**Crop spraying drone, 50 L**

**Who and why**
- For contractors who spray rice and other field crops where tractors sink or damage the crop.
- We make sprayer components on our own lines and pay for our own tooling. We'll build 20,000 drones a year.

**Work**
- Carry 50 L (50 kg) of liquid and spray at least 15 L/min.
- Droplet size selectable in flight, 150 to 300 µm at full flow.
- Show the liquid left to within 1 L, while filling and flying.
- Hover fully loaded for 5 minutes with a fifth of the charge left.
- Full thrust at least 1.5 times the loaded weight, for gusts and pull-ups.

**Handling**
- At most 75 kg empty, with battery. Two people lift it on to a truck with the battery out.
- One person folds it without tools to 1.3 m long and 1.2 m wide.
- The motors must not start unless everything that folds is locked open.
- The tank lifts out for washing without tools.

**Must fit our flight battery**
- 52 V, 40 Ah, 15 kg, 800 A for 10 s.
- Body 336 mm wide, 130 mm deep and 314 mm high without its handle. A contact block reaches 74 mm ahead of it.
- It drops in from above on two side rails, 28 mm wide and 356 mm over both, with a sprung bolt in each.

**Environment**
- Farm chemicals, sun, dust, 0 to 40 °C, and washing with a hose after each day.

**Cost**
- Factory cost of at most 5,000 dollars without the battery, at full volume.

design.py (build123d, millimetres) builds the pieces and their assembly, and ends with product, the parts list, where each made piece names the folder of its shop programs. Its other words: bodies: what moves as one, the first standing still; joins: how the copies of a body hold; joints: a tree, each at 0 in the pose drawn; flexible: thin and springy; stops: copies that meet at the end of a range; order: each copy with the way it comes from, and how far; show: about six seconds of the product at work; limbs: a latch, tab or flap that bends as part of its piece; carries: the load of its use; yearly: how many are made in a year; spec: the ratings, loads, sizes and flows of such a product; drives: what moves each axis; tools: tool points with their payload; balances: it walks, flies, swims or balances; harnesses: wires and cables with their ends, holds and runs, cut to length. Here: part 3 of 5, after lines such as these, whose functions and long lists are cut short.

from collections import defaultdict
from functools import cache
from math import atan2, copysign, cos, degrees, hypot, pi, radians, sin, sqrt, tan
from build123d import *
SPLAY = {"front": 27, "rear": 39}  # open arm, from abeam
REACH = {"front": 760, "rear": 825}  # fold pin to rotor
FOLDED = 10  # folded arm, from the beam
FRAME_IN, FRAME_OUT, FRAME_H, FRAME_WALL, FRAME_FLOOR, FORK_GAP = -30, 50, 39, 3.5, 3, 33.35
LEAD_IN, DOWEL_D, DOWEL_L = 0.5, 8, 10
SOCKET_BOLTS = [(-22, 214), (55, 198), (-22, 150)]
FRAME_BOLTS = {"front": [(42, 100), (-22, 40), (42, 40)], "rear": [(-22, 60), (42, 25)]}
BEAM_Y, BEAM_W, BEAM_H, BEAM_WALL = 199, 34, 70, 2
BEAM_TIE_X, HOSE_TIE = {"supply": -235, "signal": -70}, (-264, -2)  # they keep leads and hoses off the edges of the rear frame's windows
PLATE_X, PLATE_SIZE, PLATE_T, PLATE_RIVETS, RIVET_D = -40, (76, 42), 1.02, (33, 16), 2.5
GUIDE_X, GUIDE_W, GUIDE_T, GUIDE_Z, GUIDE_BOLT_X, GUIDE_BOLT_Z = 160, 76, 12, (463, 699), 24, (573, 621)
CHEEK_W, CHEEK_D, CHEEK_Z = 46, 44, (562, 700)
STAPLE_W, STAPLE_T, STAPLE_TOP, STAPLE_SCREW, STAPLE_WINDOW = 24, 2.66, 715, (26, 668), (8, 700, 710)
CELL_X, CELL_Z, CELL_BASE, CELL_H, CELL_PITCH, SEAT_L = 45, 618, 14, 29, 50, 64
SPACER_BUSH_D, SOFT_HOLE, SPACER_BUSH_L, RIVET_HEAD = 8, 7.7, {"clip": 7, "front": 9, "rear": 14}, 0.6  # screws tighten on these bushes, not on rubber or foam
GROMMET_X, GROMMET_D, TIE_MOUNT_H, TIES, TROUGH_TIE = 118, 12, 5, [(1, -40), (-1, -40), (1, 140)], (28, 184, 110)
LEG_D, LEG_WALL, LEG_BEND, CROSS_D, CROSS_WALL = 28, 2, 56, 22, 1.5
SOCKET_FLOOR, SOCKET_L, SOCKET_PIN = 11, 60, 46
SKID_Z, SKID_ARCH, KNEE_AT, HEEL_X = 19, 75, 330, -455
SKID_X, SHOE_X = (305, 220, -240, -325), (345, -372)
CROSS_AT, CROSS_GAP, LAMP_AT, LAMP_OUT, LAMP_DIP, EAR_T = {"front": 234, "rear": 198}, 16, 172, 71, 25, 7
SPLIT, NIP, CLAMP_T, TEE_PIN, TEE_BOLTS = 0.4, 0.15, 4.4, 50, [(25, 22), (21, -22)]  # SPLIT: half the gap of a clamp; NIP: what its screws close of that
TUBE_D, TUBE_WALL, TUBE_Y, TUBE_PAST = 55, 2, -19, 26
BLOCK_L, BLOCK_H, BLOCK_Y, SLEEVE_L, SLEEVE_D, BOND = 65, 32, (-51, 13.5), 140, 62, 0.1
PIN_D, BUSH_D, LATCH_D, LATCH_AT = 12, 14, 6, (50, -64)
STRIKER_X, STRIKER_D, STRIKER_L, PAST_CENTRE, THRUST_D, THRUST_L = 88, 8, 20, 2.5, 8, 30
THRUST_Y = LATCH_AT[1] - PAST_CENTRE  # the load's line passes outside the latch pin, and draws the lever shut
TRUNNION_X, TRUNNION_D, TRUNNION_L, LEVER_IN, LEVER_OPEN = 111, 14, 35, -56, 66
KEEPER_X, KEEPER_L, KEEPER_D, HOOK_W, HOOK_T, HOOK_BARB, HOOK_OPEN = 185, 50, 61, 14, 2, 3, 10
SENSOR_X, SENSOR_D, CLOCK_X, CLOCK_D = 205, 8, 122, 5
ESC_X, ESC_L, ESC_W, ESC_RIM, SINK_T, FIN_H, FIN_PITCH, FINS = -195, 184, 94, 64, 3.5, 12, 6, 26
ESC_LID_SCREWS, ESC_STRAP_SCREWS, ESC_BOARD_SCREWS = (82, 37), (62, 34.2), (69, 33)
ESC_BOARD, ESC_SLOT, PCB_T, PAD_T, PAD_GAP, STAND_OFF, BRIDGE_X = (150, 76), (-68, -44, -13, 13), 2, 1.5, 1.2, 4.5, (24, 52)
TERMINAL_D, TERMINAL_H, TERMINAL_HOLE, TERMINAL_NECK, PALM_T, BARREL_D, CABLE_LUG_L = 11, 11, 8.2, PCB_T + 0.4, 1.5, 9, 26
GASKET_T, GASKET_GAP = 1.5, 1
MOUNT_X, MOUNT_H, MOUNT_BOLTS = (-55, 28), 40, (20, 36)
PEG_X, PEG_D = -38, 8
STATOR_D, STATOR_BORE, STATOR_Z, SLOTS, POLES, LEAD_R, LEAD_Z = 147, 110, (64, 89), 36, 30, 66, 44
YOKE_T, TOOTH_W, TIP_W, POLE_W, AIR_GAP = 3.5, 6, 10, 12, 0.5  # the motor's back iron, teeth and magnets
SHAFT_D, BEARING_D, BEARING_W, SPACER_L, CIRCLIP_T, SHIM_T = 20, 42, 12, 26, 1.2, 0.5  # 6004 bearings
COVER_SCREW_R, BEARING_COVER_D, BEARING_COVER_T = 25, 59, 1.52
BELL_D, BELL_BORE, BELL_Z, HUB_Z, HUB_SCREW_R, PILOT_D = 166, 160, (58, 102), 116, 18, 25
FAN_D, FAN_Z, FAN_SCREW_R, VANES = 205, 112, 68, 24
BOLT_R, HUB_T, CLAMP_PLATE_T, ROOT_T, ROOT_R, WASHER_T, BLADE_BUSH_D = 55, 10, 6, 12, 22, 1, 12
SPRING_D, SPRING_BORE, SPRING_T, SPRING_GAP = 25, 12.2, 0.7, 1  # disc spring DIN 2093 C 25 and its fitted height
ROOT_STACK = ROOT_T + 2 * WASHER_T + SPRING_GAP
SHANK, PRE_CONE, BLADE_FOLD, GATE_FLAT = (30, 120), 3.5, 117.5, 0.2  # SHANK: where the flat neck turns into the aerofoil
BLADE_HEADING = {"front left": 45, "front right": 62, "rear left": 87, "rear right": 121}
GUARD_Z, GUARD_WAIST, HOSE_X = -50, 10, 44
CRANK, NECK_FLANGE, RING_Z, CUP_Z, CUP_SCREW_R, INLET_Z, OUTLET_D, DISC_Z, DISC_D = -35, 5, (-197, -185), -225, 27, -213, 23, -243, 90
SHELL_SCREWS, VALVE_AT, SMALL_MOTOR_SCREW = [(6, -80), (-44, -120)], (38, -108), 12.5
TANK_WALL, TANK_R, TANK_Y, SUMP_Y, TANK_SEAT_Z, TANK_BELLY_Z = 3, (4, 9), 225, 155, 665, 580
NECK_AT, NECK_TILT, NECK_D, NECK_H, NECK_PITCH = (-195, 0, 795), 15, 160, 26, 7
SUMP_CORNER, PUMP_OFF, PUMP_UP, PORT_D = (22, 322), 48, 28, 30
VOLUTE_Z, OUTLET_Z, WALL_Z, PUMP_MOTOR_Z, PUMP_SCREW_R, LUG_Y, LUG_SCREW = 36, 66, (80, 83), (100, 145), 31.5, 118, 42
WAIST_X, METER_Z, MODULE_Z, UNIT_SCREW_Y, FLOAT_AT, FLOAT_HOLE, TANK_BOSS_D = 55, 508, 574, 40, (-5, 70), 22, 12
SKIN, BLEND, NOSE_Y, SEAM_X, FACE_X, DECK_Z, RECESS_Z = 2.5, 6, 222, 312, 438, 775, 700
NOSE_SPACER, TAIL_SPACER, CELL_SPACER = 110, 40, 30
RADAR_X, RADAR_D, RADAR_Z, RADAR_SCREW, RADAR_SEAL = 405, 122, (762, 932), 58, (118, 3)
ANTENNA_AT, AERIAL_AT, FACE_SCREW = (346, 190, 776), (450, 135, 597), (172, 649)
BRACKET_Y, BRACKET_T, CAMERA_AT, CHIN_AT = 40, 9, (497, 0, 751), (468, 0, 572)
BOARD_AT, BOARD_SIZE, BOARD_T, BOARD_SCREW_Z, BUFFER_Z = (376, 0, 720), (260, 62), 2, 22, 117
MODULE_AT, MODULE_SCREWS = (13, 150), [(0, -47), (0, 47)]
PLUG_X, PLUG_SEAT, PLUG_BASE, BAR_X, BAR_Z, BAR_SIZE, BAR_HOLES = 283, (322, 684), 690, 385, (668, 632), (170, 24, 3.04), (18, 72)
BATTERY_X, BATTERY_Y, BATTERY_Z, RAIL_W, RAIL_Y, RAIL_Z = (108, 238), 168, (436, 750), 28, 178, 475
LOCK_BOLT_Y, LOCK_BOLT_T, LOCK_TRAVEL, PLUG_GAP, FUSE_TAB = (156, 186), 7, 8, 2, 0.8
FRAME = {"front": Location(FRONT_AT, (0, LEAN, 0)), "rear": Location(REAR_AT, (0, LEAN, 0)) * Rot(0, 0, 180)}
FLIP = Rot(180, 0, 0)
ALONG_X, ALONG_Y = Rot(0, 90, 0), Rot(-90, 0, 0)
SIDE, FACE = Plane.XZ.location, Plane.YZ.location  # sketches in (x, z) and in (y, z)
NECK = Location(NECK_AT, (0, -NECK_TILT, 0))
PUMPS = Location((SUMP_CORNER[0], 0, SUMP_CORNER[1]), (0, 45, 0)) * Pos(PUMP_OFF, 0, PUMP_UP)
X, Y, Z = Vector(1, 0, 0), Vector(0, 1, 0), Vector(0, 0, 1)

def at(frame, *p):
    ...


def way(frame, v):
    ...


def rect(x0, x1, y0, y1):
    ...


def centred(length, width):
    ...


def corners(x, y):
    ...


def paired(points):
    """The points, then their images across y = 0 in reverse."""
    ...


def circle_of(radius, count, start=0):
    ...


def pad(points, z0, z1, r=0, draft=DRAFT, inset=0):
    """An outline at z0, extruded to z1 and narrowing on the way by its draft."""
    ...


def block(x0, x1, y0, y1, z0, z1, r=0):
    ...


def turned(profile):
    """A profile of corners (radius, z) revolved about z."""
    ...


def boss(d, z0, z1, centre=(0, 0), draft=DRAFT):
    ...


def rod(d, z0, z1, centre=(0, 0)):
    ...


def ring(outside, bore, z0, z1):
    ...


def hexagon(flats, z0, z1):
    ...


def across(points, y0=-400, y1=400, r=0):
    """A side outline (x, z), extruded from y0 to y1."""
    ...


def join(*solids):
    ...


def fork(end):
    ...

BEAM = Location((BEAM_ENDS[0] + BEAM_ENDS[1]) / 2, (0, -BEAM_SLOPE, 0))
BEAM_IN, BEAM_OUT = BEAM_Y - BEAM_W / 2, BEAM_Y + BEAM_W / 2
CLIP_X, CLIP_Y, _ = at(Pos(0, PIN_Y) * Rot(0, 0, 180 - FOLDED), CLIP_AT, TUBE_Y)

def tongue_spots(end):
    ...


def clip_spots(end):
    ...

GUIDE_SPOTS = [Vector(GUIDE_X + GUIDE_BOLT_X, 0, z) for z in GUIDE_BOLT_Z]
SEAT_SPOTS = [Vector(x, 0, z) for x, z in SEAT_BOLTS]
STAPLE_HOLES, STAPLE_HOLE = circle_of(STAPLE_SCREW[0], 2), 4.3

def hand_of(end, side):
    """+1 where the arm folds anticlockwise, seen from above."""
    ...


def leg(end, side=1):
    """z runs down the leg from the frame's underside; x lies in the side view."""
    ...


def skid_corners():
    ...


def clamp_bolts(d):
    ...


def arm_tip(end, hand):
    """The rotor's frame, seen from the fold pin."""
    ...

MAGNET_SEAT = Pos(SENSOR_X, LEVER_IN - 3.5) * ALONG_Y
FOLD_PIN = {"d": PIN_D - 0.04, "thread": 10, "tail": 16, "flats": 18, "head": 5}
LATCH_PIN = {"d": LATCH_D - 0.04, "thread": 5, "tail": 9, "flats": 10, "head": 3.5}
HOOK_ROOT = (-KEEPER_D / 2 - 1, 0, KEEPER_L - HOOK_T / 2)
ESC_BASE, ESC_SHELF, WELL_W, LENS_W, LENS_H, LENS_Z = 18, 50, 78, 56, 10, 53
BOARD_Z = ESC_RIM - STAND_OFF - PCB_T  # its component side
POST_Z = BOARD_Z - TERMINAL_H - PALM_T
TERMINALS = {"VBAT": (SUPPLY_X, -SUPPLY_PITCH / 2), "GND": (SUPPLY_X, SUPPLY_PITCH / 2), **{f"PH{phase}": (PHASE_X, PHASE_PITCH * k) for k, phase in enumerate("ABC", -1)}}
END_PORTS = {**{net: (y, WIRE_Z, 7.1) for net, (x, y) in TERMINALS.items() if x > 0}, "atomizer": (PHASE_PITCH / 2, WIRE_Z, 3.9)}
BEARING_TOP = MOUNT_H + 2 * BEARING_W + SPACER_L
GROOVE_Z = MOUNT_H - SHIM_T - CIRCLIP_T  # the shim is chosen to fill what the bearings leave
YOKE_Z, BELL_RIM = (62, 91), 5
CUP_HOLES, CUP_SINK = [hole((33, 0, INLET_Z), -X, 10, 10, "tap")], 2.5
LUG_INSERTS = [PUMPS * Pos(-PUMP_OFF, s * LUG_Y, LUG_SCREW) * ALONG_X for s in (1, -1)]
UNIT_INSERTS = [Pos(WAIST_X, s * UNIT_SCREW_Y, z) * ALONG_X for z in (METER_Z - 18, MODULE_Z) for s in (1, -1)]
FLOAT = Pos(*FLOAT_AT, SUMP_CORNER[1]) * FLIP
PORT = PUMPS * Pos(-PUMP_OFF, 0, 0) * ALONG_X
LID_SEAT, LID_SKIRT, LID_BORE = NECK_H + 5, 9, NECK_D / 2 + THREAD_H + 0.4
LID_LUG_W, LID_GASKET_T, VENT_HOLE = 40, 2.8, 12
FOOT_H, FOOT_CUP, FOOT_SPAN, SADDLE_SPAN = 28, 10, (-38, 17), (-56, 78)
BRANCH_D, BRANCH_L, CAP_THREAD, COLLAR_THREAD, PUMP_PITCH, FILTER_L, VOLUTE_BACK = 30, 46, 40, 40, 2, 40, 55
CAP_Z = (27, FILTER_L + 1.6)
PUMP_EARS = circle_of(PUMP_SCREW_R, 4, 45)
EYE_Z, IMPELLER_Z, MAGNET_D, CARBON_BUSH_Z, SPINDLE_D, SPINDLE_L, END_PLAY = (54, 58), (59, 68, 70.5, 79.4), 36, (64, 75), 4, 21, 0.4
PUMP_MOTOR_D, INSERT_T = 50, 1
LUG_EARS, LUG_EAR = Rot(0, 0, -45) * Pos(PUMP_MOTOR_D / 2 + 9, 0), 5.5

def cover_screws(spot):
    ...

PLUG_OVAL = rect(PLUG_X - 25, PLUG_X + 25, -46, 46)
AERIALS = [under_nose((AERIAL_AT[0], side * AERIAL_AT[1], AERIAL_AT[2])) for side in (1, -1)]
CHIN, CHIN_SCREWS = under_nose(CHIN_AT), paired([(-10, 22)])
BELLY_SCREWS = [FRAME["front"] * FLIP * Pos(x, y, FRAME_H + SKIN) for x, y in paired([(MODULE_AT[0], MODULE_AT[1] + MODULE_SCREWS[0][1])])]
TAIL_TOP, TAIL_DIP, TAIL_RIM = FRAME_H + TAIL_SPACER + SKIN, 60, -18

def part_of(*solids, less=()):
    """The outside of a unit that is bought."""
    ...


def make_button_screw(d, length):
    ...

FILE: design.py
# ======== Units that are bought
def make_arm_tube(end, side):
    """x = 0 at the rotor. The holes for the sleeve's pin and the mount's pegs are drilled in one jig, which gives the cant."""
    hand = hand_of(end, side)
    root = arm_tip(end, hand).inverse() * Pos(0, TUBE_Y) * ALONG_Y
    return part_of(ALONG_X * ring(TUBE_D, TUBE_D - 2 * TUBE_WALL, BLOCK_L - REACH[end], TUBE_PAST),
                   less=[Pos(ESC_X, 0) * across(rect(*ESC_SLOT), 0, 40 * hand, 7), rod(PEG_D, -30, 30, (PEG_X, 0)),
                         root * rod(CLOCK_D + 0.1, 0, 30, (CLOCK_X, 0)), root * rod(SENSOR_D, -30, 0, (SENSOR_X, 0))])


def make_stator():
    """36 wound teeth of insulated 0.2 mm electrical steel, and the boot that guides the leads past the bell"""
    (low, top), root, tip = STATOR_Z, STATOR_BORE / 2 + YOKE_T, STATOR_D / 2
    tooth = paired([(root - 2, TOOTH_W / 2), (tip - 2.5, TOOTH_W / 2), (tip - 1.5, TIP_W / 2), (tip - 0.2, TIP_W / 2)])
    coil = paired([(root + 1, 4.9), (tip - 3, 5.8)])
    with BuildPart() as part:
        add(ring(2 * root, STATOR_BORE, low, top))
        with PolarLocations(0, SLOTS):
            join(pad(tooth, low, top, draft=0), pad(coil, low - 4, top + 4, draft=0))
        add(block(LEAD_R - 5, LEAD_R + 5, -14, 14, LEAD_Z, low - 3, 4))
    return part.part


def make_magnet_ring():
    """Steel yoke with 30 magnets of grade N42SH"""
    with BuildPart() as part:
        add(ring(BELL_BORE - 0.06, BELL_BORE - 2 * YOKE_T, *YOKE_Z))
        with PolarLocations(0, POLES):
            add(block(STATOR_D / 2 + AIR_GAP, BELL_BORE / 2 - YOKE_T + 0.5, -POLE_W / 2, POLE_W / 2, *STATOR_Z))
    return part.part


def make_thermal_pad():
    return part_of(block(-7, 7, -35, 35, 0, PAD_T))


def make_power_terminal():
    """Its neck passes the board, so that the screw clamps only metal."""
    return part_of(ring(TERMINAL_D, 5.3, -TERMINAL_H, 0), ring(TERMINAL_HOLE - 0.1, 5.3, 0, TERMINAL_NECK))


def make_cable_lug():
    r = BARREL_D / 2
    return part_of(pad(paired([(-5.5, 5.5, 5), (7, 5.5), (12, 2)]), 0, PALM_T, draft=0), Pos(0, 0, r) * ALONG_X * rod(BARREL_D - 0.2, 9, CABLE_LUG_L), less=[rod(5.3, 0, PALM_T)])


def make_blanking_plug():
    return part_of(rod(4.2, -6, 0), rod(7, 0, 1.5))


def make_feed_fuse():
    """Its tab lies on the bus bar, under a terminal screw."""
    return part_of(block(-6, 6, -12, 6, 0, FUSE_TAB, 3), block(-6, 6, -28, -8, 0, 13, 2), less=[rod(6.4, 0, 1)])


def make_lock_magnet():
    return part_of(rod(6, 0, 3))


def make_lock_sensor():
    return part_of(rod(SENSOR_D - 0.1, -6, 0), rod(12, 0, 5))


def make_load_cell():
    return part_of(block(-SEAT_L / 2, SEAT_L / 2, -18, 18, 0, CELL_BASE, 4), turned([(0, CELL_BASE), (10, CELL_BASE), (9, CELL_H - 3), (4, CELL_H - 0.6), (0, CELL_H)]),
                   less=[block(-19, 19, -20, 20, 4, 9), *(rod(5.3, 0, CELL_BASE, (s * CELL_PITCH / 2, 0)) for s in (1, -1))])


LAMP_HEAD = Pos(LAMP_OUT, 0) * Rot(0, 0, -LAMP_DIP) * FACE


def make_work_lamp():
    """In the frame of its clamp."""
    fins = [block(x, x + 3.5, s * 21, s * 26, -13, 5) for x in range(-30, 30, 7) for s in (1, -1)]
    cups = [boss(11, 11.5, 7, (x, y), 30) for x in range(-28, 29, 14) for y in (-8, 8)]
    return part_of(LAMP_HEAD * block(-42, 42, -25, 25, -13, 13, 9), block(19, LAMP_OUT - 4, -20, 20, CLAMP_T, CLAMP_T + EAR_T),
                   less=[*(LAMP_HEAD * room for room in (block(-37, 37, -20, 20, 11.5, 14, 6), *fins, *cups)), *(rod(4, 0, 12, p) for p in clamp_bolts(LEG_D)[1:])])


def make_lamp_glass():
    return part_of(LAMP_HEAD * block(-37, 37, -20, 20, 11.5, 12.7, 6))


RADAR_HANGERS, RADAR_DROP = (78, -84), 78

def make_rear_radar():
    """Hangs from the cross tube, which lies along y through the origin."""
    drum = Pos(0, 0, -RADAR_DROP) * ALONG_Y * turned([(0, -70), (55, -70, 8), (55, 58), (57, 58), (57, 64), (34, 64), (34, 96, 3), (0, 96)])
    lugs = [block(CLAMP_T, CLAMP_T + EAR_T, y - 18, y + 18, -46, -15.5) for y in RADAR_HANGERS]
    return part_of(drum, *lugs, less=[FACE * rod(4, 0, 12, (y, -x)) for y in RADAR_HANGERS for x, _ in clamp_bolts(CROSS_D)[1:]])


def make_front_radar():
    low, top = RADAR_Z
    r = RADAR_D / 2
    return part_of(turned([(0, low), (r, low), (r, low + 36), (r - 1, low + 37), (r, low + 38), (r - 2, top, 7), (0, top)]), pad(corners(RADAR_SCREW + 6, BRACKET_Y + 6), low, low + 3, 5, 0),
                   less=[ring(RADAR_D, RADAR_SEAL[0], DECK_Z - 1.8, DECK_Z + 1.8), *(rod(4.4, low, low + 3, p) for p in corners(RADAR_SCREW, BRACKET_Y))])


def make_camera_bar():
    """z looks forward, x to the left."""
    outline = paired([(-105, 6), (-97, 14), (97, 14), (105, 6)])
    lenses = [Pos(x, 0) * turned([(0, 20), (11, 20), (10, 26), (7, 26), (6, 25), (3, 27), (0, 27.5)]) for x in (-90, 90)]
    return part_of(pad(outline, 0, 22, 2, 5), *lenses, less=[pad(centred(140, 20), 22, 20, 3, 20), *(s for x in (BRACKET_Y, -BRACKET_Y) for s in (rod(4.4, 0, 22, (x, 0)), rod(11, 12, 22, (x, 0))))])


def make_chin_camera():
    """z points down from the chin."""
    lens = Pos(8, 0, 41) * Rot(0, 65, 0) * turned([(0, -5), (11, -5), (10, 8), (7, 8), (3, 10), (0, 10.5)])
    return part_of(pad(rect(-22, 26, -33, 33), 0, 16, 4, 5), pad(rect(-19, 20, -27, 27), 16, 42, 5, 12), lens,
                   less=[block(17, 22, -21, 21, 17, 23), *(rod(3, 0, 8, p) for p in CHIN_SCREWS)])


def make_rtk_antenna():
    return part_of(turned([(0, -12), (4, -12), (4, 0), (29.5, 0), (29.5, 6, 1), (24, 6), (22, 37, 3), (0, 37)]))


def make_rod_aerial():
    return part_of(turned([(0, -11), (4, -11), (4, 0), (6.5, 0), (5.5, 78, 4), (0, 78)]))


def make_nose_module():
    """Finned, gasketed case"""
    return part_of(block(-24, 24, -41, 41, 0, 24, 4), block(-6, 6, -52, 52, 0, 3, 3),
                   less=[*(block(-25, 25, y, y + 3, 19, 25) for y in range(-15, 15, 6)), *(rod(3.4, 0, 3, p) for p in MODULE_SCREWS)])


PLUG_POSTS = [*((PLUG_X + x, y, 11, 31) for x, y in corners(9, 13)), *((PLUG_X, y, 7, 38) for y in (-32, 32)), *((PLUG_X + x, 0, 2.5, 18) for x in (-6, 0, 6))]  # x, y, diameter, height


def make_battery_plug():
    """Two guide pins lead four gilt posts and three data pins, on an oval block that floats; the posts come out at four M6 terminals in front."""
    x, z = PLUG_SEAT
    posts = [Pos(px, py) * turned([(0, RECESS_Z), (d / 2, RECESS_Z), (d / 2, RECESS_Z + h - 3), (max(d / 2 - 2, 0.5), RECESS_Z + h), (0, RECESS_Z + h)]) for px, py, d, h in PLUG_POSTS]
    heads = [Pos(PLUG_X + px, py, RECESS_Z + 4) * make_button_screw(3, 6) for px, py in corners(11, 34)]
    body = across([(262, 670), (262, 692), (328, 692), (334, 683), (BAR_X, 683), (BAR_X, 618), (366, 618), (366, 664), (300, 664)], -32, 32)
    return part_of(body, pad(PLUG_OVAL, PLUG_BASE, RECESS_Z + 4, 24, 0), block(x - 7, x + 7, -47, 47, z, z + 4), *posts, *heads,
                   less=[*(rod(4.4, z, z + 4, p) for p in paired([(x, BRACKET_Y)])), *(FACE * rod(6, BAR_X - 15, BAR_X, (s * BAR_HOLES[0], h)) for s in (1, -1) for h in BAR_Z)])


def lock_bolt_blocks(play=0, travel=0):
    """The bolt and its collar, or their way in the battery."""
    (heel, tip), top = LOCK_BOLT_Y, STAPLE_WINDOW[2] - 0.3
    return [block(-half - play, half + play, heel - travel, end, top - LOCK_BOLT_T - play, top + play) for half, end in ((6, tip), (10, heel + 6))]


def make_battery_bolt():
    tip, under = LOCK_BOLT_Y[1], STAPLE_WINDOW[2] - 0.3 - LOCK_BOLT_T
    return part_of(*lock_bolt_blocks(), less=[FACE * pad([(tip - 5, under), (tip, under), (tip, under + 6)], -10, 10, draft=0)])


def make_battery():
    (back, front), (low, top), side, shoulder = BATTERY_X, BATTERY_Z, BATTERY_Y, CHEEK_Z[1] - 0.2
    middle = (back + front) / 2
    handle = FACE * pad([(-110, top - 14), (-80, top + 8), (80, top + 8), (110, top - 14), (92, top - 14), (74, top), (-74, top), (-92, top - 14)], middle - 12, middle + 12, draft=0)
    bumper = block(back, front, -side, side, low, low + 30, 10).cut(FACE * pad([(-140, low + 30), (-122, low + 16), (122, low + 16), (140, low + 30)], back, front, draft=0))
    heads = [FACE * Pos(y, low + z, front - 3) * make_button_screw(3, 6) for y, z in ((-152, 38), (152, 38), (0, 25))]
    return part_of(block(back + 3, front - 3, 3 - side, side - 3, low, shoulder, 8), bumper, *heads, block(back, front, 8 - side, side - 8, shoulder - 10, top - 12, 12),
                   block(GUIDE_X - RAIL_W / 2, GUIDE_X + RAIL_W / 2, -RAIL_Y, RAIL_Y, RAIL_Z, STAPLE_TOP + 2), block(front - 5, 312, -52, 52, RECESS_Z + 4 + PLUG_GAP, top - 6, 14), handle,
                   less=[*(Pos(GUIDE_X, 0) * Rot(0, 0, turn) * room for turn in (0, 180) for room in lock_bolt_blocks(0.1, LOCK_TRAVEL)),
                         *(rod(d, RECESS_Z, RECESS_Z + h + PLUG_GAP, (x, y)) for x, y, d, h in PLUG_POSTS), block(middle - 35, middle + 35, -70, 70, top - 30, top - 1, 8),
                         *(block(front - 6, front, -12, 12, z, z + 8) for z in range(low + 34, low + 130, 12)),
                         *(block(front - 4.5, front, s * y, s * (y + 50), low + 36, shoulder - 30) for s in (1, -1) for y in (30, 95)),
                         *(block(x, x + 4, s * 80, s * 150, top - 14, top) for s in (1, -1) for x in (118, 128, 138, 148, 194, 204, 214, 224))])


def make_atomizer_motor():
    top = RING_Z[1]
    return part_of(rod(42, top, top + 44), less=[rod(6.1, top, top + 30), *(rod(3, top, top + 6, p) for p in circle_of(SMALL_MOTOR_SCREW, 2, 90))])


def make_atomizer_shaft():
    return part_of(rod(6, DISC_Z + 9, RING_Z[1] + 29), rod(5, DISC_Z - 8, DISC_Z + 9), less=[block(2, 4, -3, 3, DISC_Z - 8, DISC_Z + 9)])


HOSE_D, HOSE_DEPTH, FITTING_D = 12, 12, 19


def hose_socket():
    """Of a push-in fitting, below its mouth; pressing the collet lets the hose go."""
    return rod(HOSE_D + 0.1, -HOSE_DEPTH, 0)


def make_drip_valve():
    """Its stud is caught between the atomizer's shells."""
    x, z = VALVE_AT
    body = Pos(x, 0, z) * turned([(0, -24), (8.5, -24), (8.5, -10), (6, -10), (6, 10), (9.5, 10), (9.5, 24), (0, 24)])
    return part_of(body, Pos(x, 0, z) * ALONG_Y * rod(25, -11, 11), Pos(0, 0, z) * ALONG_X * turned([(0, 5), (6, 5), (6, 7.6), (3.95, 7.6), (3.95, 15.5), (7, 15.5), (7, x), (0, x)]),
                   less=[Pos(x, 0, z) * rod(7, -25, 25), Pos(x, 0, z + 24) * hose_socket(), Pos(x, 0, z - 24) * FLIP * hose_socket()])


ELBOW_MOUTH = Pos(0, 0, 12) * Rot(0, 45, 0) * Pos(0, 0, 19)


def make_hose_elbow():
    bend = lambda d: Pos(0, 0, 12) * Solid.make_sphere(d / 2)
    return part_of(rod(10, -8, 0), rod(13, 0, 12), bend(14), ELBOW_MOUTH * rod(12, -19, -14), ELBOW_MOUTH * rod(FITTING_D, -14, 0),
                   less=[rod(6.5, -8, 12), bend(7.5), ELBOW_MOUTH * rod(6.8, -19, 0), ELBOW_MOUTH * hose_socket()])


def make_pump_motor():
    face, end = PUMP_MOTOR_Z
    return part_of(rod(PUMP_MOTOR_D, face, end), *(rod(PUMP_MOTOR_D + 5, z - 2, z) for z in (face + 2, face + 5.5, LUG_Y - 9)),
                   less=[rod(6.1, face, face + 30), *(rod(3, face, face + 7, p) for p in circle_of(SMALL_MOTOR_SCREW, 2, 90)), *(rod(3, end - 7, end, p) for p in circle_of(16, 2))])


def make_pump_shaft():
    return part_of(rod(6, WALL_Z[1] + 1.5, PUMP_MOTOR_Z[0] + 29))


def make_drive_magnet():
    return part_of(ring(MAGNET_D, 5.98, WALL_Z[1] + 0.6, WALL_Z[1] + 10))


def make_impeller_magnet():
    back, end = IMPELLER_Z[2:]
    return part_of(rod(MAGNET_D, back, end), rod(8, *CARBON_BUSH_Z), less=[rod(12, CARBON_BUSH_Z[1], end), rod(SPINDLE_D + 0.06, *CARBON_BUSH_Z)])


def make_impeller_spindle():
    return part_of(rod(SPINDLE_D, WALL_Z[0] - SPINDLE_L, WALL_Z[0]))


def make_port_grommet():
    return part_of(ring(PORT_D, 24, -TANK_WALL - 2, 0), ring(38, 24, 0, 3))


def make_outlet_strainer():
    """The manifold's bore keeps its end round the inlet."""
    return part_of(ring(28, 27, -20, CAP_Z[1]), less=[block(-15, 15, y, y + 2, -15, 35) for y in range(-7, 8, 4)])


def make_fill_strainer():
    """The lid squeezes its flange between two gaskets."""
    return part_of(turned([(0, -60), (60, -60), (75, NECK_H + 2), (NECK_D / 2 - 1, NECK_H + 2), (NECK_D / 2 - 1, NECK_H + 3), (74, NECK_H + 3), (59, -59), (0, -59)]),
                   less=[block(x, x + 3, -38, 38, -61, -58) for x in range(-39, 40, 6)])


def make_vent_valve():
    """Air comes in under its cap, through an 8 mm bore."""
    return part_of(rod(VENT_HOLE + 0.4, 0, 3), rod(18, 3, 9), boss(VENT_HOLE + 2, 0, -3, draft=30), less=[rod(8, -3, 7.5), block(-10, 10, -3, 3, 4.5, 7.5), block(-3, 3, -10, 10, 4.5, 7.5)])


def make_float_switch():
    return part_of(hexagon(27, 0, 7), rod(16, -6, 0), rod(21, -8, -6), rod(7, -45, 0), rod(20, -32, -14))


def make_float_seal():
    """The switch's nut swells it behind the tank's wall."""
    return part_of(ring(FLOAT_HOLE + 0.8, 16, -TANK_WALL, 0), ring(FLOAT_HOLE + 1.2, 16, -6, -TANK_WALL))


def tank_unit(low, top, screw_z, *more, less=()):
    """A sealed box with two ears; x = 0 lies on the tank's inserts."""
    return part_of(FACE * block(-31, 31, low, top, 0, 44, 4), FACE * block(-47, 47, screw_z - 7, screw_z + 7, 0, 4, 3), *more,
                   less=[*(FACE * rod(5.5, 0, 4, (s * UNIT_SCREW_Y, screw_z)) for s in (1, -1)), *less])


METER_IN, METER_OUT = (36, 13, -44), (26, 44, 4)


def make_flow_meter():
    inlets = [(METER_IN[0], s * METER_IN[1]) for s in (1, -1)]
    bores = [s for x, y in inlets for s in (rod(8, METER_IN[2], 8, (x, y)), FACE * rod(7, 22, x, (y, METER_OUT[2])), SIDE * rod(8, -y * 0.7, -y * 4, METER_OUT[::2]))]
    bores += [Pos(*p, METER_IN[2]) * FLIP * hose_socket() for p in inlets] + [Pos(METER_OUT[0], s * METER_OUT[1], METER_OUT[2]) * Rot(-90 * s, 0, 0) * hose_socket() for s in (1, -1)]
    return tank_unit(-30, 30, -18, *(Pos(*p) * hexagon(FITTING_D, METER_IN[2], -29) for p in inlets), SIDE * rod(FITTING_D, -METER_OUT[1], METER_OUT[1], METER_OUT[::2]), less=bores)


def make_spray_module():
    return tank_unit(-24, 24, 0, less=[block(40, 45, y, y + 3, -25, 25) for y in range(-22, 22, 6)])


# ======== Where each copy stands, in the order of assembly
PLACES, BODIES, JOINS, JOINTS, DRIVES, STOPS, LIMBS, STANDARD = defaultdict(list), defaultdict(list, frame=[]), [], [], [], [], [], {}


class Bench:
    """Steps of assembly; what is put belongs to the bench's body unless another is named."""

    def __init__(self, body="frame"):
        self.body, self.steps = body, []

    def copy(self, piece, place, body=None):
        PLACES[piece].append(place)
        BODIES[body or self.body].append(name := f"{piece}-{len(PLACES[piece])}")
        return name

    def step(self, names, come, travel=60, **words):
        self.steps.append({"put": names, **({"from": come, "travel": travel} if come and self.steps else {}), **words})
        return names

    def put(self, piece, place, come=Z, travel=60, body=None, on=None):
        """come is given in the piece's own frame; on: (copy, join)."""
        name, = self.step([self.copy(piece, place, body)], come and way(place, come), travel)
        if on:
            JOINS.append([name, *on])
        return name

    def many(self, piece, places, travel=30, body=None, on=None):
        return [self.put(piece, place, Z, travel, body, on) for place in places]

    def round_corner(self, move):
        """The last piece reaches its straight way in from the side."""
        step = self.steps[-1]
        step["path"] = [step.pop("from") * step.pop("travel"), move]

    def screws(self, kind, d, length, places, body=None):
        """Those that go into tapped metal carry a locking patch"""
        piece = f"{kind} screw {'' if kind == 'Tapping' else 'M'}{d}x{length}"
        STANDARD[piece] = {"bought": {"Cap": "ISO4762 M", "Button": "ISO7380 M", "Tapping": "TAPPING "}[kind] + f"{d}x{length}", "finish": "stainless steel"}
        return self.many(piece, places, length + 2, body)

    def nuts(self, d, places, kind="Lock", body=None):
        STANDARD[f"{kind} nut M{d}"] = {"bought": f"{'ISO10511' if kind == 'Lock' else 'ISO4035'} M{d}", "finish": "stainless steel"}
        return self.many(f"{kind} nut M{d}", places, 16, body)

    def group(self, name, bench, come, travel=100, **words):
        self.steps += [{"group": name, "steps": bench.steps}, {"put": ["@" + name], **({"from": come, "travel": travel} if self.steps else {}), **words}]


def spots(frame, points, z=0, turn=Location()):
    return [frame * Pos(x, y, z) * turn for x, y in points]


def hinge(name, on, place, **words):
    JOINTS.append({"name": name, "type": "hinge", "on": on, "moves": name, "at": place.position, "axis": way(place, Z), **words})


LINE, SIDES, NAMED = Bench(), {1: "left", -1: "right"}, {}
CORNERS = [(end, side) for end in FRAME for side in SIDES]


def on_beam(point, side, y):
    """z points outward."""
    return Pos(point.X, side * y, point.Z) * Rot(-90 * side, 0, 0)


def arm_frame(end, side):
    return FRAME[end] * (FLIP if hand_of(end, side) < 0 else Location()) * fork(end)


def motor_frame(end, side):
    return arm_frame(end, side) * arm_tip(end, hand_of(end, side))


def esc_frame(end, side):
    return motor_frame(end, side) * Pos(ESC_X, 0) * Rot(-90 * hand_of(end, side), 0, 0)


def sensor_frame(end, side):
    """On the keeper, under the lever's magnet: it answers only with the arm out and the lever hooked."""
    return arm_frame(end, side) * Pos(SENSOR_X, TUBE_Y - KEEPER_D / 2 + 0.2) * Rot(90, 0, 0)


def tie_seat(side, x):
    return BEAM * Pos(x, side * (BEAM_Y - 5), -BEAM_H / 2) * FLIP


def hose_seat(side):
    """On a beam's inner face."""
    return BEAM * Pos(HOSE_TIE[0], side * BEAM_IN, HOSE_TIE[1]) * Rot(90 * side, 0, 0)


def trough_seat(side):
    """On the front frame's floor, along the way of an arm's supply leads."""
    x, y, heading = TROUGH_TIE
    return FRAME["front"] * Pos(x, side * y, FRAME_FLOOR - FRAME_H) * Rot(0, 0, side * heading)


def lug_frame(net):
    """x runs out along the wire."""
    x, y = TERMINALS[net]
    return Pos(x, y, POST_Z) * Rot(0, 0, 180 * (x < 0))


def lamp_frame(side):
    return leg("front", side) * Pos(0, 0, LAMP_AT) * ALONG_Y


REAR_RADAR = Pos(at(leg("rear"), 0, 0, CROSS_AT["rear"]).X, 0, at(leg("rear"), 0, 0, CROSS_AT["rear"]).Z)
CELLS = [Pos(CELL_X, BEAM_Y, CELL_Z), Pos(CELL_X, -BEAM_Y, CELL_Z), FRAME["rear"] * Pos(FRAME_BOLTS["rear"][1][0], 0, FRAME_H + CELL_SPACER) * Rot(0, 0, 90)]
BOARD = Pos(BOARD_AT) * FACE
ESC_BOARD_SEAT, END_WALL = Pos(0, 0, ESC_RIM - STAND_OFF) * FLIP, Pos(ESC_L / 2 - 0.3, 0) * FACE


def build_gear():
    """Each skid takes its sockets and shoes; the tee clamps then tie both to the cross tubes."""
    gear = Bench()
    for side, word in SIDES.items():
        skid = Bench()
        tube = skid.put(f"{word.title()} skid", Location())
        for x in SHOE_X:
            shoe, = skid.step([skid.copy("Skid shoe", Pos(x, side * skid_corners()[1].Y, SKID_Z) * ALONG_X)], None, along=tube)
            JOINS.append([shoe, tube, "glue"])
        for end in FRAME:
            skid.put(f"{end.title()} {word} socket", leg(end, side), -Z, on=(tube, "glue"))
            pin = leg(end, side) * Pos(0, 0, SOCKET_PIN) * Rot(90 * side, 0, 0)
            skid.screws("Cap", 4, 45, [pin * Pos(0, 0, 18.9)])
            skid.nuts(4, [pin * FLIP * Pos(0, 0, 18.9)])
        gear.group(f"{word} skid", skid, Y * side)
        for end in FRAME:
            tee = leg(end, side) * Pos(0, 0, CROSS_AT[end])
            plane = Plane(tee.position, x_dir=Y * -side, z_dir=way(tee, X) * -side).location
            gear.put("Tee clamp", plane)
            if side > 0:
                gear.put(f"{end.title()} cross tube", Plane(tee.position - Y * tee.position.Y, x_dir=Y.cross(way(tee, X)), z_dir=way(tee, X)).location)
            gear.put("Tee clamp mate", plane * FLIP)
            gear.screws("Cap", 4, 16, spots(plane, TEE_BOLTS, CLAMP_T))
            gear.screws("Cap", 4, 35, spots(plane, [(TEE_PIN, 0)], 15))
            gear.nuts(4, spots(plane, TEE_BOLTS, -CLAMP_T, FLIP) + spots(plane, [(TEE_PIN, 0)], -15, FLIP))
    return gear


def clamp_on(bench, piece, place, d):
    for turn in (Location(), FLIP):
        bench.put(piece, place * turn, travel=25)
    bench.screws("Cap", 4, 16, spots(place, clamp_bolts(d)[:1], -CLAMP_T, FLIP))
    bench.nuts(4, spots(place, clamp_bolts(d)[:1], CLAMP_T))


def bushed_screws(bush, length, seats, body=None):
    LINE.many(f"Spacer bush {bush}", seats, body=body)
    LINE.screws("Button", 5, length, [seat * Pos(0, 0, bush + WASHER_T) for seat in seats], body)


def build_frame():
    along = way(BEAM, X)
    for end in FRAME:
        halves = Bench()
        lower = halves.put(f"{end.title()} frame half", FRAME[end] * FLIP)
        for side in SIDES if end == "front" else ():
            NAMED["trough tie", side] = halves.put("Tie mount", trough_seat(side), on=(lower, "glue"))
        halves.many("Dowel sleeve", spots(FRAME[end], paired(SOCKET_BOLTS[2:]), -DOWEL_L / 2), on=(lower, "press"))
        NAMED[end] = halves.put(f"{end.title()} frame half", FRAME[end])
        LINE.group(f"{end} frame", halves, -along)
        for side, word in SIDES.items():
            if end == "front":
                name = LINE.put(f"{word.title()} beam", Pos(0, side * BEAM_Y) * BEAM, -X, 90)
                LINE.put("Beam grommet", Pos(0, side * BEAM_Y) * BEAM * Pos(GROMMET_X, 0, BEAM_H / 2), on=(name, "snap"))
                LINE.many("Rivet nut", [on_beam(p, side, BEAM_OUT) for e in FRAME for p in clip_spots(e)], on=(name, "crimp"))
            JOINS.extend([half, f"{word.title()} beam-1", "glue"] for half in (lower, NAMED[end]))  # epoxy fills the tongues' play, so that the joint can't slip
            LINE.screws("Button", 6, 8, [on_beam(p, side, BEAM_OUT) for p in tongue_spots(end)] + [on_beam(p, side, BEAM_IN) * FLIP for p in tongue_spots(end)])
    plate = BEAM * Pos(PLATE_X, -BEAM_OUT) * SIDE
    LINE.put("Type plate", plate)
    LINE.many("Blind rivet", spots(plate, corners(*PLATE_RIVETS), PLATE_T), on=("Right beam-1", "crimp"))
    for side, x in TIES:
        NAMED["beam tie", side, x] = LINE.put("Tie mount", tie_seat(side, x), on=(f"{SIDES[side].title()} beam-1", "glue"))
    for side, word in SIDES.items():
        NAMED["hose tie", side] = LINE.put("Tie mount", hose_seat(side), travel=20, on=(f"{word.title()} beam-1", "glue"))
    LINE.group("landing gear", build_gear(), -way(FRAME["front"], Z))
    for end, spacer in (("front", NOSE_SPACER), ("rear", TAIL_SPACER)):
        LINE.screws("Cap", 5, 85, spots(FRAME[end], paired(SOCKET_BOLTS[:2]), FRAME_H))
        LINE.screws("Cap", 5, 95, spots(FRAME[end], paired(SOCKET_BOLTS[2:]), -FRAME_H - 6.5, FLIP))
        LINE.many(f"Spacer {spacer}", spots(FRAME[end], paired(SOCKET_BOLTS[2:]), FRAME_H))
    for end, bolts, spacer in (("front", FRAME_BOLTS["front"][:1], NOSE_SPACER), ("rear", FRAME_BOLTS["rear"][1:], CELL_SPACER), ("rear", FRAME_BOLTS["rear"][:1], 0)):
        LINE.screws("Cap", 5, 85, spots(FRAME[end], paired(bolts), -FRAME_H, FLIP))
        tops = spots(FRAME[end], paired(bolts), FRAME_H)
        LINE.many(f"Spacer {spacer}", tops) if spacer else LINE.nuts(5, tops)
    for side in SIDES:
        LINE.put("Cell seat", Pos(CELL_X, side * BEAM_Y, CELL_Z))
        LINE.screws("Cap", 5, 50, [on_beam(p, side, BEAM_OUT + 3.1) for p in SEAT_SPOTS])
        LINE.nuts(5, [on_beam(p, side, BEAM_IN - 3.1) * FLIP for p in SEAT_SPOTS])
        guide, channel = Bench(), Plane((GUIDE_X, side * BEAM_IN, 0), x_dir=X * side, z_dir=Y * -side).location
        staple = channel * Pos(0, STAPLE_SCREW[1], -STAPLE_T)
        guide.put("Battery guide", channel)
        guide.put("Battery latch", staple, -Z)
        guide.screws("Button", 4, 12, spots(staple, STAPLE_HOLES, STAPLE_T + 3.5))
        guide.nuts(4, spots(staple, STAPLE_HOLES, 0, FLIP))
        LINE.group(f"{SIDES[side]} guide", guide, Y * -side)
        LINE.put("Guide cheek", Plane((GUIDE_X + GUIDE_BOLT_X, side * BEAM_IN, 0), x_dir=X * -side, z_dir=Y * side).location)
        LINE.screws("Cap", 5, 55, [on_beam(p, side, BEAM_IN + CHEEK_D) for p in GUIDE_SPOTS])
        LINE.nuts(5, [on_beam(p, side, BEAM_IN - 3.5) * FLIP for p in GUIDE_SPOTS])
        for end, up in (("front", 1), ("rear", -1)):
            clip = Plane(at(FRAME[end], CLIP_X, 0, 0) + Y * side * BEAM_OUT, x_dir=Y * side, z_dir=(Y * side).cross(way(FRAME[end], Z * up))).location
            NAMED[end, side, "clip"] = LINE.put("Arm clip", clip, X)
            bushed_screws(SPACER_BUSH_L["clip"], 20, [on_beam(p, side, BEAM_OUT + RIVET_HEAD) for p in clip_spots(end)])
        clamp_on(LINE, "Lamp clamp", lamp_frame(side), LEG_D)
        LINE.step([LINE.copy(piece, lamp_frame(side)) for piece in ("Work lamp", "Lamp glass")], way(lamp_frame(side), X))
        LINE.screws("Cap", 4, 16, spots(lamp_frame(side), clamp_bolts(LEG_D)[1:], -CLAMP_T, FLIP))
    hangers = [REAR_RADAR * Pos(0, y) * ALONG_X for y in RADAR_HANGERS]
    for hanger in hangers:
        clamp_on(LINE, "Radar clamp", hanger, CROSS_D)
    LINE.put("Rear radar", REAR_RADAR, -Z)
    LINE.screws("Cap", 4, 16, [p for hanger in hangers for p in spots(hanger, clamp_bolts(CROSS_D)[1:], -CLAMP_T, FLIP)])
    for cell in CELLS[:2]:
        fit_cell(cell)


def fit_cell(cell):
    LINE.put("Load cell", cell)
    LINE.screws("Cap", 5, 20, spots(cell, circle_of(CELL_PITCH / 2, 2), CELL_BASE))


def stator_frame(m, hand):
    """The leads come out on the controller's side."""
    return m * Rot(0, 0, 135 * hand)


def build_motor(m, spun, hand, arm, rotor):
    motor, bell = Bench(arm), Bench(rotor)
    carrier = motor.put("Stator carrier", m)
    drum = bell.put("Rotor bell", spun)
    magnets = bell.put("Magnet ring", m, -Z, on=(drum, "glue"))
    shaft = bell.put("Rotor shaft", m, Z, 90, on=(drum, "press"))
    for z in (BEARING_TOP - BEARING_W, MOUNT_H):
        outer, inner = motor.step([motor.copy("Bearing outer ring", m * Pos(0, 0, z)), motor.copy("Bearing inner ring", m * Pos(0, 0, z), rotor)], way(m, -Z))
        JOINS.extend([[outer, carrier, "press"], [inner, shaft, "press"]])
        if z > MOUNT_H:
            motor.put("Bearing spacer", m * Pos(0, 0, z - SPACER_L), -Z)
            motor.put("Inner spacer", m * Pos(0, 0, z - SPACER_L), -Z, body=rotor)  # on the press's mandrel, which backs the lower inner ring
    motor.put("Bearing cover", m * Pos(0, 0, MOUNT_H - BEARING_COVER_T), -Z)
    motor.screws("Button", 3, 8, spots(m, circle_of(COVER_SCREW_R, 3), MOUNT_H - BEARING_COVER_T, FLIP))
    stator = motor.put("Stator", stator_frame(m, hand), on=(carrier, "glue"))
    motor.group(rotor, bell, way(m, Z))
    motor.put("Shim ring", m * Pos(0, 0, MOUNT_H - SHIM_T), -Z, 10, rotor)
    motor.put("Circlip", m * Pos(0, 0, GROOVE_Z), -Z, 10, rotor, (shaft, "snap"))
    hinge(rotor, arm, m)
    DRIVES.append({"joint": rotor, "by": [stator, magnets], "rated": 20, "peak": 40, "speed": 13200})
    return motor, stator


def build_propeller(m, corner, hand):
    rotor = f"{corner} rotor"
    LINE.put("Cooling cover", m, body=rotor)
    LINE.screws("Button", 3, 12, spots(m, circle_of(FAN_SCREW_R, 4), FAN_Z - 2), rotor)
    hub = m * Pos(0, 0, HUB_Z + HUB_T)
    LINE.put("Hub plate", m * Pos(0, 0, HUB_Z), body=rotor)
    LINE.screws("Cap", 5, 20, spots(hub, circle_of(HUB_SCREW_R, 4, 45)), rotor)
    pivots = [hub * Rot(0, 0, a) * Pos(BOLT_R, 0) for a in (0, 180)]
    for k, pivot in enumerate(pivots, 1):
        name = f"{corner} blade {k}"
        LINE.put("Blade bush", pivot, body=rotor)
        LINE.put("Blade washer", pivot, body=rotor)
        shots, sense, middle = Bench(name), "CW" if hand > 0 else "CCW", pivot * Pos(0, 0, WASHER_T + ROOT_T / 2)
        blade = shots.put(f"Blade {sense}", middle, on=(shots.put(f"Blade core {sense}", middle), "overmould"))
        LINE.group(name, shots, way(pivot, Z), 60)
        washer = LINE.put("Blade washer", pivot * Pos(0, 0, WASHER_T + ROOT_T), body=rotor)
        LINE.put("Disc spring", pivot * Pos(0, 0, ROOT_STACK - SPRING_GAP), body=rotor)
        hinge(name, rotor, pivot, range=[-BLADE_FOLD, BLADE_FOLD], holds_by=[washer, blade])
    LINE.put("Blade clamp", hub * Pos(0, 0, ROOT_STACK), body=rotor)
    LINE.many("Blade bolt", [p * Pos(0, 0, ROOT_STACK + CLAMP_PLATE_T) for p in pivots], 35, rotor)


def rotor_turn(end, side):
    """How far the hub stands turned from its arm."""
    along = way(motor_frame(end, side), X)
    return round(BLADE_HEADING[f"{end} {SIDES[side]}"] - degrees(atan2(along.Y, along.X)))


def build_arm(end, side):
    corner, hand = f"{end} {SIDES[side]}", hand_of(end, side)
    a, m, e, name, rotor, latch = arm_frame(end, side), motor_frame(end, side), esc_frame(end, side), f"{corner} arm", f"{corner} rotor", f"{corner} latch"
    arm, lever = Bench(name), Bench(latch)
    sleeve = arm.put("Root sleeve", a)
    arm.many("Fold bush", [a * turn * Pos(0, 0, BLOCK_H) for turn in (Location(), FLIP)], on=(sleeve, "press"))
    striker = arm.put("Striker", a * Pos(STRIKER_X, THRUST_Y, -STRIKER_L / 2), on=(sleeve, "press"))
    tube = arm.put(f"{corner.capitalize()} arm tube", m, X, 90, on=(sleeve, "glue"))
    arm.put("Clocking pin", a * Pos(CLOCK_X, TUBE_Y + SLEEVE_D / 2 - 6) * ALONG_Y, on=(sleeve, "press"))
    collar = a * Pos(KEEPER_X, TUBE_Y) * FACE
    keeper = arm.put("Lever keeper", collar, Z, REACH[end], on=(tube, "glue"))
    sensor = arm.put("Lock sensor", sensor_frame(end, side), on=(keeper, "glue"))
    case = arm.put("Controller case", e, on=(tube, "clamp"))
    arm.put("Controller strap", e * FLIP, on=(tube, "clamp"))
    arm.screws("Tapping", 4.2, 16, spots(e, corners(*ESC_STRAP_SCREWS), -CLAMP_T, FLIP))
    arm.put("Red lens" if end == "front" else "Green lens", e * Pos(-ESC_L / 2, 0, LENS_Z) * Rot(0, -90, 0), on=(case, "glue"))
    arm.many("Terminal insert", spots(e, TERMINALS.values(), POST_Z), on=(case, "press"))  # knurled, and sunk in hot
    grommets = [arm.put(piece, place, Z, 12, on=(case, "press")) for piece, place in (("Tube grommet", e), ("Phase grommet", e * END_WALL))]
    if end == "front":
        arm.put("Blanking plug", e * END_WALL * Pos(*END_PORTS["atomizer"][:2], 1), Z, 12, on=(grommets[1], "press"))
    lugs = {net: arm.put("Cable lug", e * lug_frame(net)) for net in TERMINALS}
    for turn in (Location(), FLIP):
        arm.put("Motor mount", m * turn, on=(tube, "glue"))
    motor, stator = build_motor(m, m * Rot(0, 0, rotor_turn(end, side)), hand, name, rotor)
    arm.group(f"{corner} motor", motor, way(m, Z))
    arm.screws("Cap", 6, 90, spots(m, corners(*MOUNT_BOLTS), -MOUNT_H, FLIP))
    LINE.group(name, arm, way(a, X), 120)
    handle = lever.put("Latch lever", a)
    lever.put("Lock magnet", a * MAGNET_SEAT, on=(handle, "glue"))
    trunnion = a * Pos(TRUNNION_X, THRUST_Y)
    lever.put("Trunnion", trunnion, on=(handle, "press"))
    thrust = lever.put("Thrust screw", a * Pos(STRIKER_X + STRIKER_D / 2 + THRUST_L, THRUST_Y) * ALONG_X, -Z, 40)
    LINE.group(latch, lever, way(a, -Y), 40)
    upright = Rot(90 - 90 * hand, 0, 0)
    for piece, pin, centre, washer, thick in (("Fold pin", FOLD_PIN, (0, 0), "Washer M10", 2), ("Latch pin", LATCH_PIN, LATCH_AT, "Washer M5", 1)):
        under = a * Pos(*centre) * upright * FLIP * Pos(0, 0, FRAME_H)
        LINE.put(piece, a * Pos(*centre) * upright * Pos(0, 0, FRAME_H), Z, 100)
        LINE.put(washer, under, Z, 20)
        LINE.nuts(pin["thread"], [under * Pos(0, 0, thick)])
    fold = 90 - FOLDED + SPLAY[end]
    catch = f"{corner} catch"
    LIMBS.append({"name": catch, "of": keeper, "box": [[-65, -HOOK_W / 2 - 1, KEEPER_L - 8], [HOOK_ROOT[0], HOOK_W / 2 + 1, KEEPER_L + 1]],
                  "at": at(collar, *HOOK_ROOT), "axis": way(collar, Y), "range": [0, HOOK_OPEN]})
    stowed = {catch: HOOK_OPEN, latch: -LEVER_OPEN, f"{corner} blade 1": 90, f"{corner} blade 2": -90, rotor: (90 + 10 * hand - rotor_turn(end, side)) % 360}
    hinge(latch, "frame", a * Pos(*LATCH_AT), range=[-LEVER_OPEN, 0], after={catch: HOOK_OPEN}, holds_by=[keeper, handle])
    hinge(name, "frame", a, range=[0, fold], after=stowed, holds_by=[thrust, striker])
    STOPS.extend([{"joint": name, "at": 0, "between": [sleeve, NAMED[end]]}, {"joint": name, "at": fold, "between": [tube, NAMED[end, side, "clip"]]}])
    NAMED[end, side] = {"grommets": grommets, "lugs": lugs, "stator": stator, "sensor": sensor}

def close_controller(end, side):
    """The board lies down on the five lugs, and is screwed to them from above; the heat sink shuts the case."""
    e, arm = esc_frame(end, side), f"{end} {SIDES[side]} arm"
    card, lid = Bench(arm), Bench(arm)
    board = NAMED[end, side]["board"] = card.put("Controller board", e * ESC_BOARD_SEAT)
    for place in spots(e, TERMINALS.values(), BOARD_Z):
        card.put("Power terminal", place, -Z, on=(board, "solder"))
    LINE.group(f"{arm} board", card, way(e, Z), 45)
    LINE.screws("Button", 5, 25, spots(e, TERMINALS.values(), BOARD_Z + TERMINAL_NECK), arm)
    LINE.screws("Tapping", 2.9, 9.5, spots(e, corners(*ESC_BOARD_SCREWS), BOARD_Z + PCB_T), arm)
    sink = lid.put("Heat sink", e * Pos(0, 0, ESC_RIM))
    lid.put("Controller gasket", e * Pos(0, 0, ESC_RIM - GASKET_T), -Z, on=(sink, "glue"))
    for x in BRIDGE_X:
        lid.put("Thermal pad", e * Pos(x, 0, ESC_RIM - STAND_OFF + PAD_GAP - PAD_T), -Z, on=(sink, "glue"))
    LINE.group(f"{arm} controller", lid, way(e, Z), 45)
    LINE.screws("Tapping", 2.9, 13, spots(e, corners(*ESC_LID_SCREWS), ESC_RIM + SINK_T), arm)


def atomizer_frame(side):
    return motor_frame("rear", side) * Pos(0, 0, GUARD_Z)


CUP_ELBOW = Pos(CRANK + 32.1, 0, INLET_Z) * ALONG_X * Rot(0, 0, 180)


def build_atomizer(side):
    top, arm, name = atomizer_frame(side), f"rear {SIDES[side]} arm", f"{SIDES[side]} atomizer"
    axis, head = top * Pos(CRANK, 0), Bench(arm)
    flange = head.put("Motor ring", axis)
    head.put("Shaft seal", axis * Pos(0, 0, RING_Z[0]), -Z, on=(flange, "press"))
    motor = head.step([head.copy("Atomizer motor", axis), head.copy("Atomizer shaft", axis, name)], way(axis, Z), 80)
    head.many("Sealing washer", spots(axis, circle_of(SMALL_MOTOR_SCREW, 2, 90), RING_Z[0], FLIP))
    head.screws("Cap", 3, 18, spots(axis, circle_of(SMALL_MOTOR_SCREW, 2, 90), RING_Z[0] - WASHER_T, FLIP))
    cup = head.put("Feed cup", axis, -Z)
    head.screws("Cap", 3, 30, spots(axis, circle_of(CUP_SCREW_R, 3, 60), CUP_Z + CUP_SINK, FLIP))
    elbow = head.put("Hose elbow", top * CUP_ELBOW, Z, 15)
    disc = Bench(name)
    plate = disc.put("Spray disc", axis)
    disc.put("Disc cone", axis, on=(plate, "weld"))
    head.group(f"{name} disc", disc, way(axis, -Z))
    head.nuts(5, [axis * Pos(0, 0, DISC_Z) * FLIP], body=name)
    head.put("Atomizer shell", top, Y)
    head.put("Atomizer neck", top, -Y)
    valve = head.put("Drip valve", top, -Y)
    head.put("Atomizer cover", top, -Y)
    head.screws("Tapping", 3.5, 13, spots(top * SIDE, SHELL_SCREWS, 3))
    LINE.group(name, head, way(top, -Z))
    hinge(name, arm, axis)
    DRIVES.append({"joint": name, "by": motor, "rated": 0.2, "peak": 0.4, "speed": 90000})
    NAMED["atomizer", side] = {"motor": motor[0], "valve": valve, "elbow": elbow, "cup": cup}


def pump_frame(side):
    """z outward along the shaft, x up the sump's slope."""
    return PUMPS * Plane((0, 0, 0), x_dir=Z, z_dir=Y * side).location


def pump_elbow(side):
    return pump_frame(side) * Pos(36, 0, OUTLET_Z) * ALONG_X * Rot(0, 0, -35 * side)


METER, SPRAY_MODULE = Pos(WAIST_X + INSERT_T, 0, METER_Z), Pos(WAIST_X + INSERT_T, 0, MODULE_Z)


def build_pump(side):
    p, name = pump_frame(side), f"{SIDES[side]} pump"
    pump, wheel = Bench(), Bench(name)
    motor = pump.step([pump.copy("Pump motor", p), pump.copy("Pump shaft", p, name)], None)
    pump.put("Pump housing", p, -Z)
    pump.screws("Button", 3, 8, spots(p, circle_of(SMALL_MOTOR_SCREW, 2, 90), PUMP_MOTOR_Z[0] - 3, FLIP))
    driver = pump.put("Drive magnet", p, -Z, body=name, on=(motor[1], "press"))
    pump.put("Pump wall", p, -Z)
    pump.put("Impeller spindle", p, -Z)
    pump.put("Ceramic washer", p * Pos(0, 0, CARBON_BUSH_Z[1]), -Z)
    rotor = wheel.put("Impeller magnet", p)
    wheel.put("Impeller", p, -Z, on=(rotor, "overmould"))
    JOINS.append([rotor, driver, "magnet"])  # a coupling of 0.8 N m across 4.2 mm, through the wall; its halves never touch
    pump.group(f"{name} impeller", wheel, way(p, -Z))
    pump.put("Ceramic washer", p * Pos(0, 0, CARBON_BUSH_Z[0] - WASHER_T - END_PLAY), -Z)
    pump.put("Volute O-ring", p * Pos(0, 0, WALL_Z[0] - 0.6), -Z)
    pump.put("Pump volute", p, -Z)
    pump.screws("Tapping", 2.9, 13, spots(p, PUMP_EARS, WALL_Z[1] + 3))
    elbow = pump.put("Hose elbow", pump_elbow(side), Z, 15)
    pump.put("Collar O-ring", p * Pos(0, 0, VOLUTE_Z + 0.2), -Z)
    pump.put("Union collar", p, -Z)
    clamp = pump_frame(-1) * Pos(0, 0, -side * LUG_Y)
    pump.put("Pump lug", clamp, Z * -side, on=(motor[0], "clamp"))
    pump.screws("Cap", 4, 20, [clamp * LUG_EARS * Rot(90, 0, 0) * Pos(0, 0, LUG_EAR)])
    pump.nuts(4, [clamp * LUG_EARS * ALONG_Y * Pos(0, 0, LUG_EAR)])
    pump.put("Pump guard", p)
    pump.screws("Button", 3, 8, spots(p, circle_of(16, 2), PUMP_MOTOR_Z[1] + 3))
    hinge(name, "frame", p)
    DRIVES.append({"joint": name, "by": motor, "rated": 0.2, "peak": 0.35, "speed": 54000})
    NAMED["pump", side] = {"motor": motor[0], "elbow": elbow}
    return pump


def build_tank():
    tank, pumps, lid = Bench(), Bench(), Bench("tank lid")
    shell = tank.put("Tank", Location())
    for k, cell in enumerate(CELLS, 1):
        x, y, _ = at(cell, 0, 0, CELL_H)
        piece, z, turn = ("Tank foot", TANK_SEAT_Z, copysign(90, y)) if k < 3 else ("Tank saddle", TANK_BELLY_Z, 0)
        foot = tank.put(piece, Pos(x, y, z - FOOT_H) * Rot(0, 0, turn), -Z, 30, on=(shell, "weld"))
        JOINS.append([foot, f"Load cell-{k}", "rests"])  # the whole tank stands on the three buttons, so that it is weighed
    tank.many("Tank insert", LUG_INSERTS + UNIT_INSERTS, on=(shell, "weld"))
    seal, _ = tank.step([tank.copy("Float seal", FLOAT), tank.copy("Float switch", FLOAT)], way(FLOAT, Z))
    JOINS.append([seal, shell, "press"])
    tank.put("Port grommet", PORT, on=(shell, "press"))
    tank.put("Flow meter", METER, X)
    tank.put("Spray module", SPRAY_MODULE, X)
    pumps.put("Filter manifold", PUMPS)
    pumps.put("Outlet strainer", PUMPS * ALONG_X, Z, 70)
    pumps.put("Cap O-ring", PUMPS * ALONG_X * Pos(0, 0, FILTER_L + 0.8))
    pumps.put("Filter cap", PUMPS * ALONG_X)
    for side in SIDES:
        pumps.group(f"{SIDES[side]} pump", build_pump(side), Y * side)
    tank.group("pumps", pumps, way(PUMPS, X))
    tank.screws("Cap", 5, 12, [p * Pos(0, 0, INSERT_T + 4) for p in LUG_INSERTS + UNIT_INSERTS])
    gasket = tank.put("Lid gasket", NECK * Pos(0, 0, NECK_H - 0.4), on=(shell, "rests"))
    tank.put("Fill strainer", NECK, Z, 100, on=(gasket, "rests"))
    cap = lid.put("Tank lid", NECK)
    lid.put("Lid gasket", NECK * Pos(0, 0, LID_SEAT - LID_GASKET_T), -Z, on=(cap, "press"))
    lid.put("Vent valve", NECK * Pos(0, 0, LID_SEAT), on=(cap, "snap"))
    tank.group("lid", lid, way(NECK, Z), 3 * NECK_PITCH, lead=NECK_PITCH, at=NECK.position)
    hinge("tank lid", "frame", NECK, type="screw", pitch=NECK_PITCH, range=[0, 360], comes_out=True)
    LINE.group("tank", tank, Z, 600)


def build_nose():
    front = FRAME["front"]
    for side in SIDES:
        LINE.put("Nose bracket", Pos(0, side * BRACKET_Y) * SIDE, Y)
        module = front * Pos(MODULE_AT[0], side * MODULE_AT[1], FRAME_H)
        LINE.put("Avionics module" if side > 0 else "Radio module", module)
        LINE.screws("Button", 3, 6, spots(module, MODULE_SCREWS, 3))
    LINE.screws("Cap", 5, 85, spots(front, paired(FRAME_BOLTS["front"][1:]), -FRAME_H, FLIP))
    LINE.put("Battery plug", Location())
    LINE.round_corner(X * -160)
    LINE.screws("Cap", 4, 10, spots(Location(), paired([(PLUG_SEAT[0], BRACKET_Y)]), PLUG_SEAT[1] + 4))
    for z in BAR_Z:
        bar = Pos(BAR_X, 0, z) * ALONG_X
        LINE.put("Bus bar", bar)
        seats = spots(bar, paired([(0, y) for y in BAR_HOLES]), BAR_SIZE[2])
        if z == BAR_Z[0]:
            LINE.put("Feed fuse", seats[0])
            seats[0] = seats[0] * Pos(0, 0, FUSE_TAB)
        LINE.screws("Cap", 6, 16, seats)
        LINE.nuts(6, spots(bar, paired([(0, BAR_HOLES[1])]), 0, FLIP))
    for k, place in enumerate(spots(front, paired(FRAME_BOLTS["front"][:1]), BUFFER_Z), 3):
        LINE.put("Board buffer", place, on=(f"Spacer {NOSE_SPACER}-{k}", "press"))
    LINE.put("Distribution board", BOARD, Z, 20)
    for place in spots(BOARD, corners(BRACKET_Y, BOARD_SCREW_Z), BOARD_T):
        LINE.screws("Button", 3, 8, [place])
        if place.position.Z > BOARD_AT[2]:
            LINE.round_corner(Vector(20, 2 * place.position.Y, 40))
    LINE.put("Front radar", Pos(RADAR_X, 0))
    LINE.put("Radar O-ring", Pos(RADAR_X, 0, DECK_Z), Z, 170)
    LINE.screws("Cap", 4, 10, spots(Pos(RADAR_X, 0), corners(RADAR_SCREW, BRACKET_Y), RADAR_Z[0] + 3))


def close_nose():
    hood, face = Bench(), Bench()
    shell, face_screws = hood.put("Nose hood", Location()), [(side * FACE_SCREW[0], FACE_SCREW[1]) for side in SIDES]
    hood.many("Hood insert", spots(FACE, face_screws, FACE_X), 8, on=(shell, "press"))  # knurled, and sunk in hot
    posts = spots(Location(), paired([ANTENNA_AT[:2]]), ANTENNA_AT[2])
    hood.many("RTK antenna", posts)
    hood.nuts(8, [p * Pos(0, 0, -SKIN) * FLIP for p in posts], "Thin")
    LINE.group("hood", hood, Z, 340)
    LINE.put("Nose rear cover", Location(), Z, 200)
    LINE.put("Plug boot", Pos(0, 0, RECESS_Z), on=("Battery plug-1", "press"))
    LINE.screws("Button", 5, 10, cover_screws(FRAME_BOLTS["front"][0]) + cover_screws(SOCKET_BOLTS[2]))
    LINE.put("Nose belly cover", Location(), -Z, 30)
    LINE.round_corner(X * 240)
    LINE.screws("Button", 3, 6, BELLY_SCREWS)
    face.put("Nose face cover", Location())
    face.many("Rod aerial", AERIALS)
    face.nuts(8, [p * Pos(0, 0, -SKIN) * FLIP for p in AERIALS], "Thin")
    face.put("Chin camera", CHIN)
    face.screws("Button", 3, 8, spots(CHIN, CHIN_SCREWS, -SKIN, FLIP))
    LINE.group("face", face, X, 130)
    LINE.screws("Button", 3, 8, spots(FACE, face_screws, FACE_X + 3))
    LINE.put("Camera bar", Pos(CAMERA_AT) * FACE)
    LINE.screws("Cap", 4, 20, spots(Pos(CAMERA_AT) * FACE, circle_of(BRACKET_Y, 2), 12))


def close_tail():
    LINE.put("Tail cover", FRAME["rear"], Z, 120)
    LINE.screws("Button", 5, 10, spots(FRAME["rear"], paired(SOCKET_BOLTS[2:]), TAIL_TOP))
    fit_cell(CELLS[2])


def drop_battery():
    pack, bolts = LINE.copy("Battery", Location(), "battery"), {}
    for side, word in SIDES.items():
        name, place = f"{word} battery bolt", Pos(GUIDE_X, 0) * Rot(0, 0, 90 - 90 * side)
        bolts[name] = LINE.copy("Battery bolt", place, name)
        hinge(name, "battery", place * Pos(0, RAIL_Y, STAPLE_WINDOW[2] - LOCK_BOLT_T / 2) * Rot(90, 0, 0), type="slide", range=[0, LOCK_TRAVEL], holds_by=[bolts[name], pack])
    LINE.step([pack, *bolts.values()], Z, 400)  # the staples press the sprung bolts back as it drops
    hinge("battery", "frame", Pos(GUIDE_X, 0, RAIL_Z), type="slide", range=[0, 400], comes_out=True, holds_by="hand", after=dict.fromkeys(bolts, LOCK_TRAVEL))
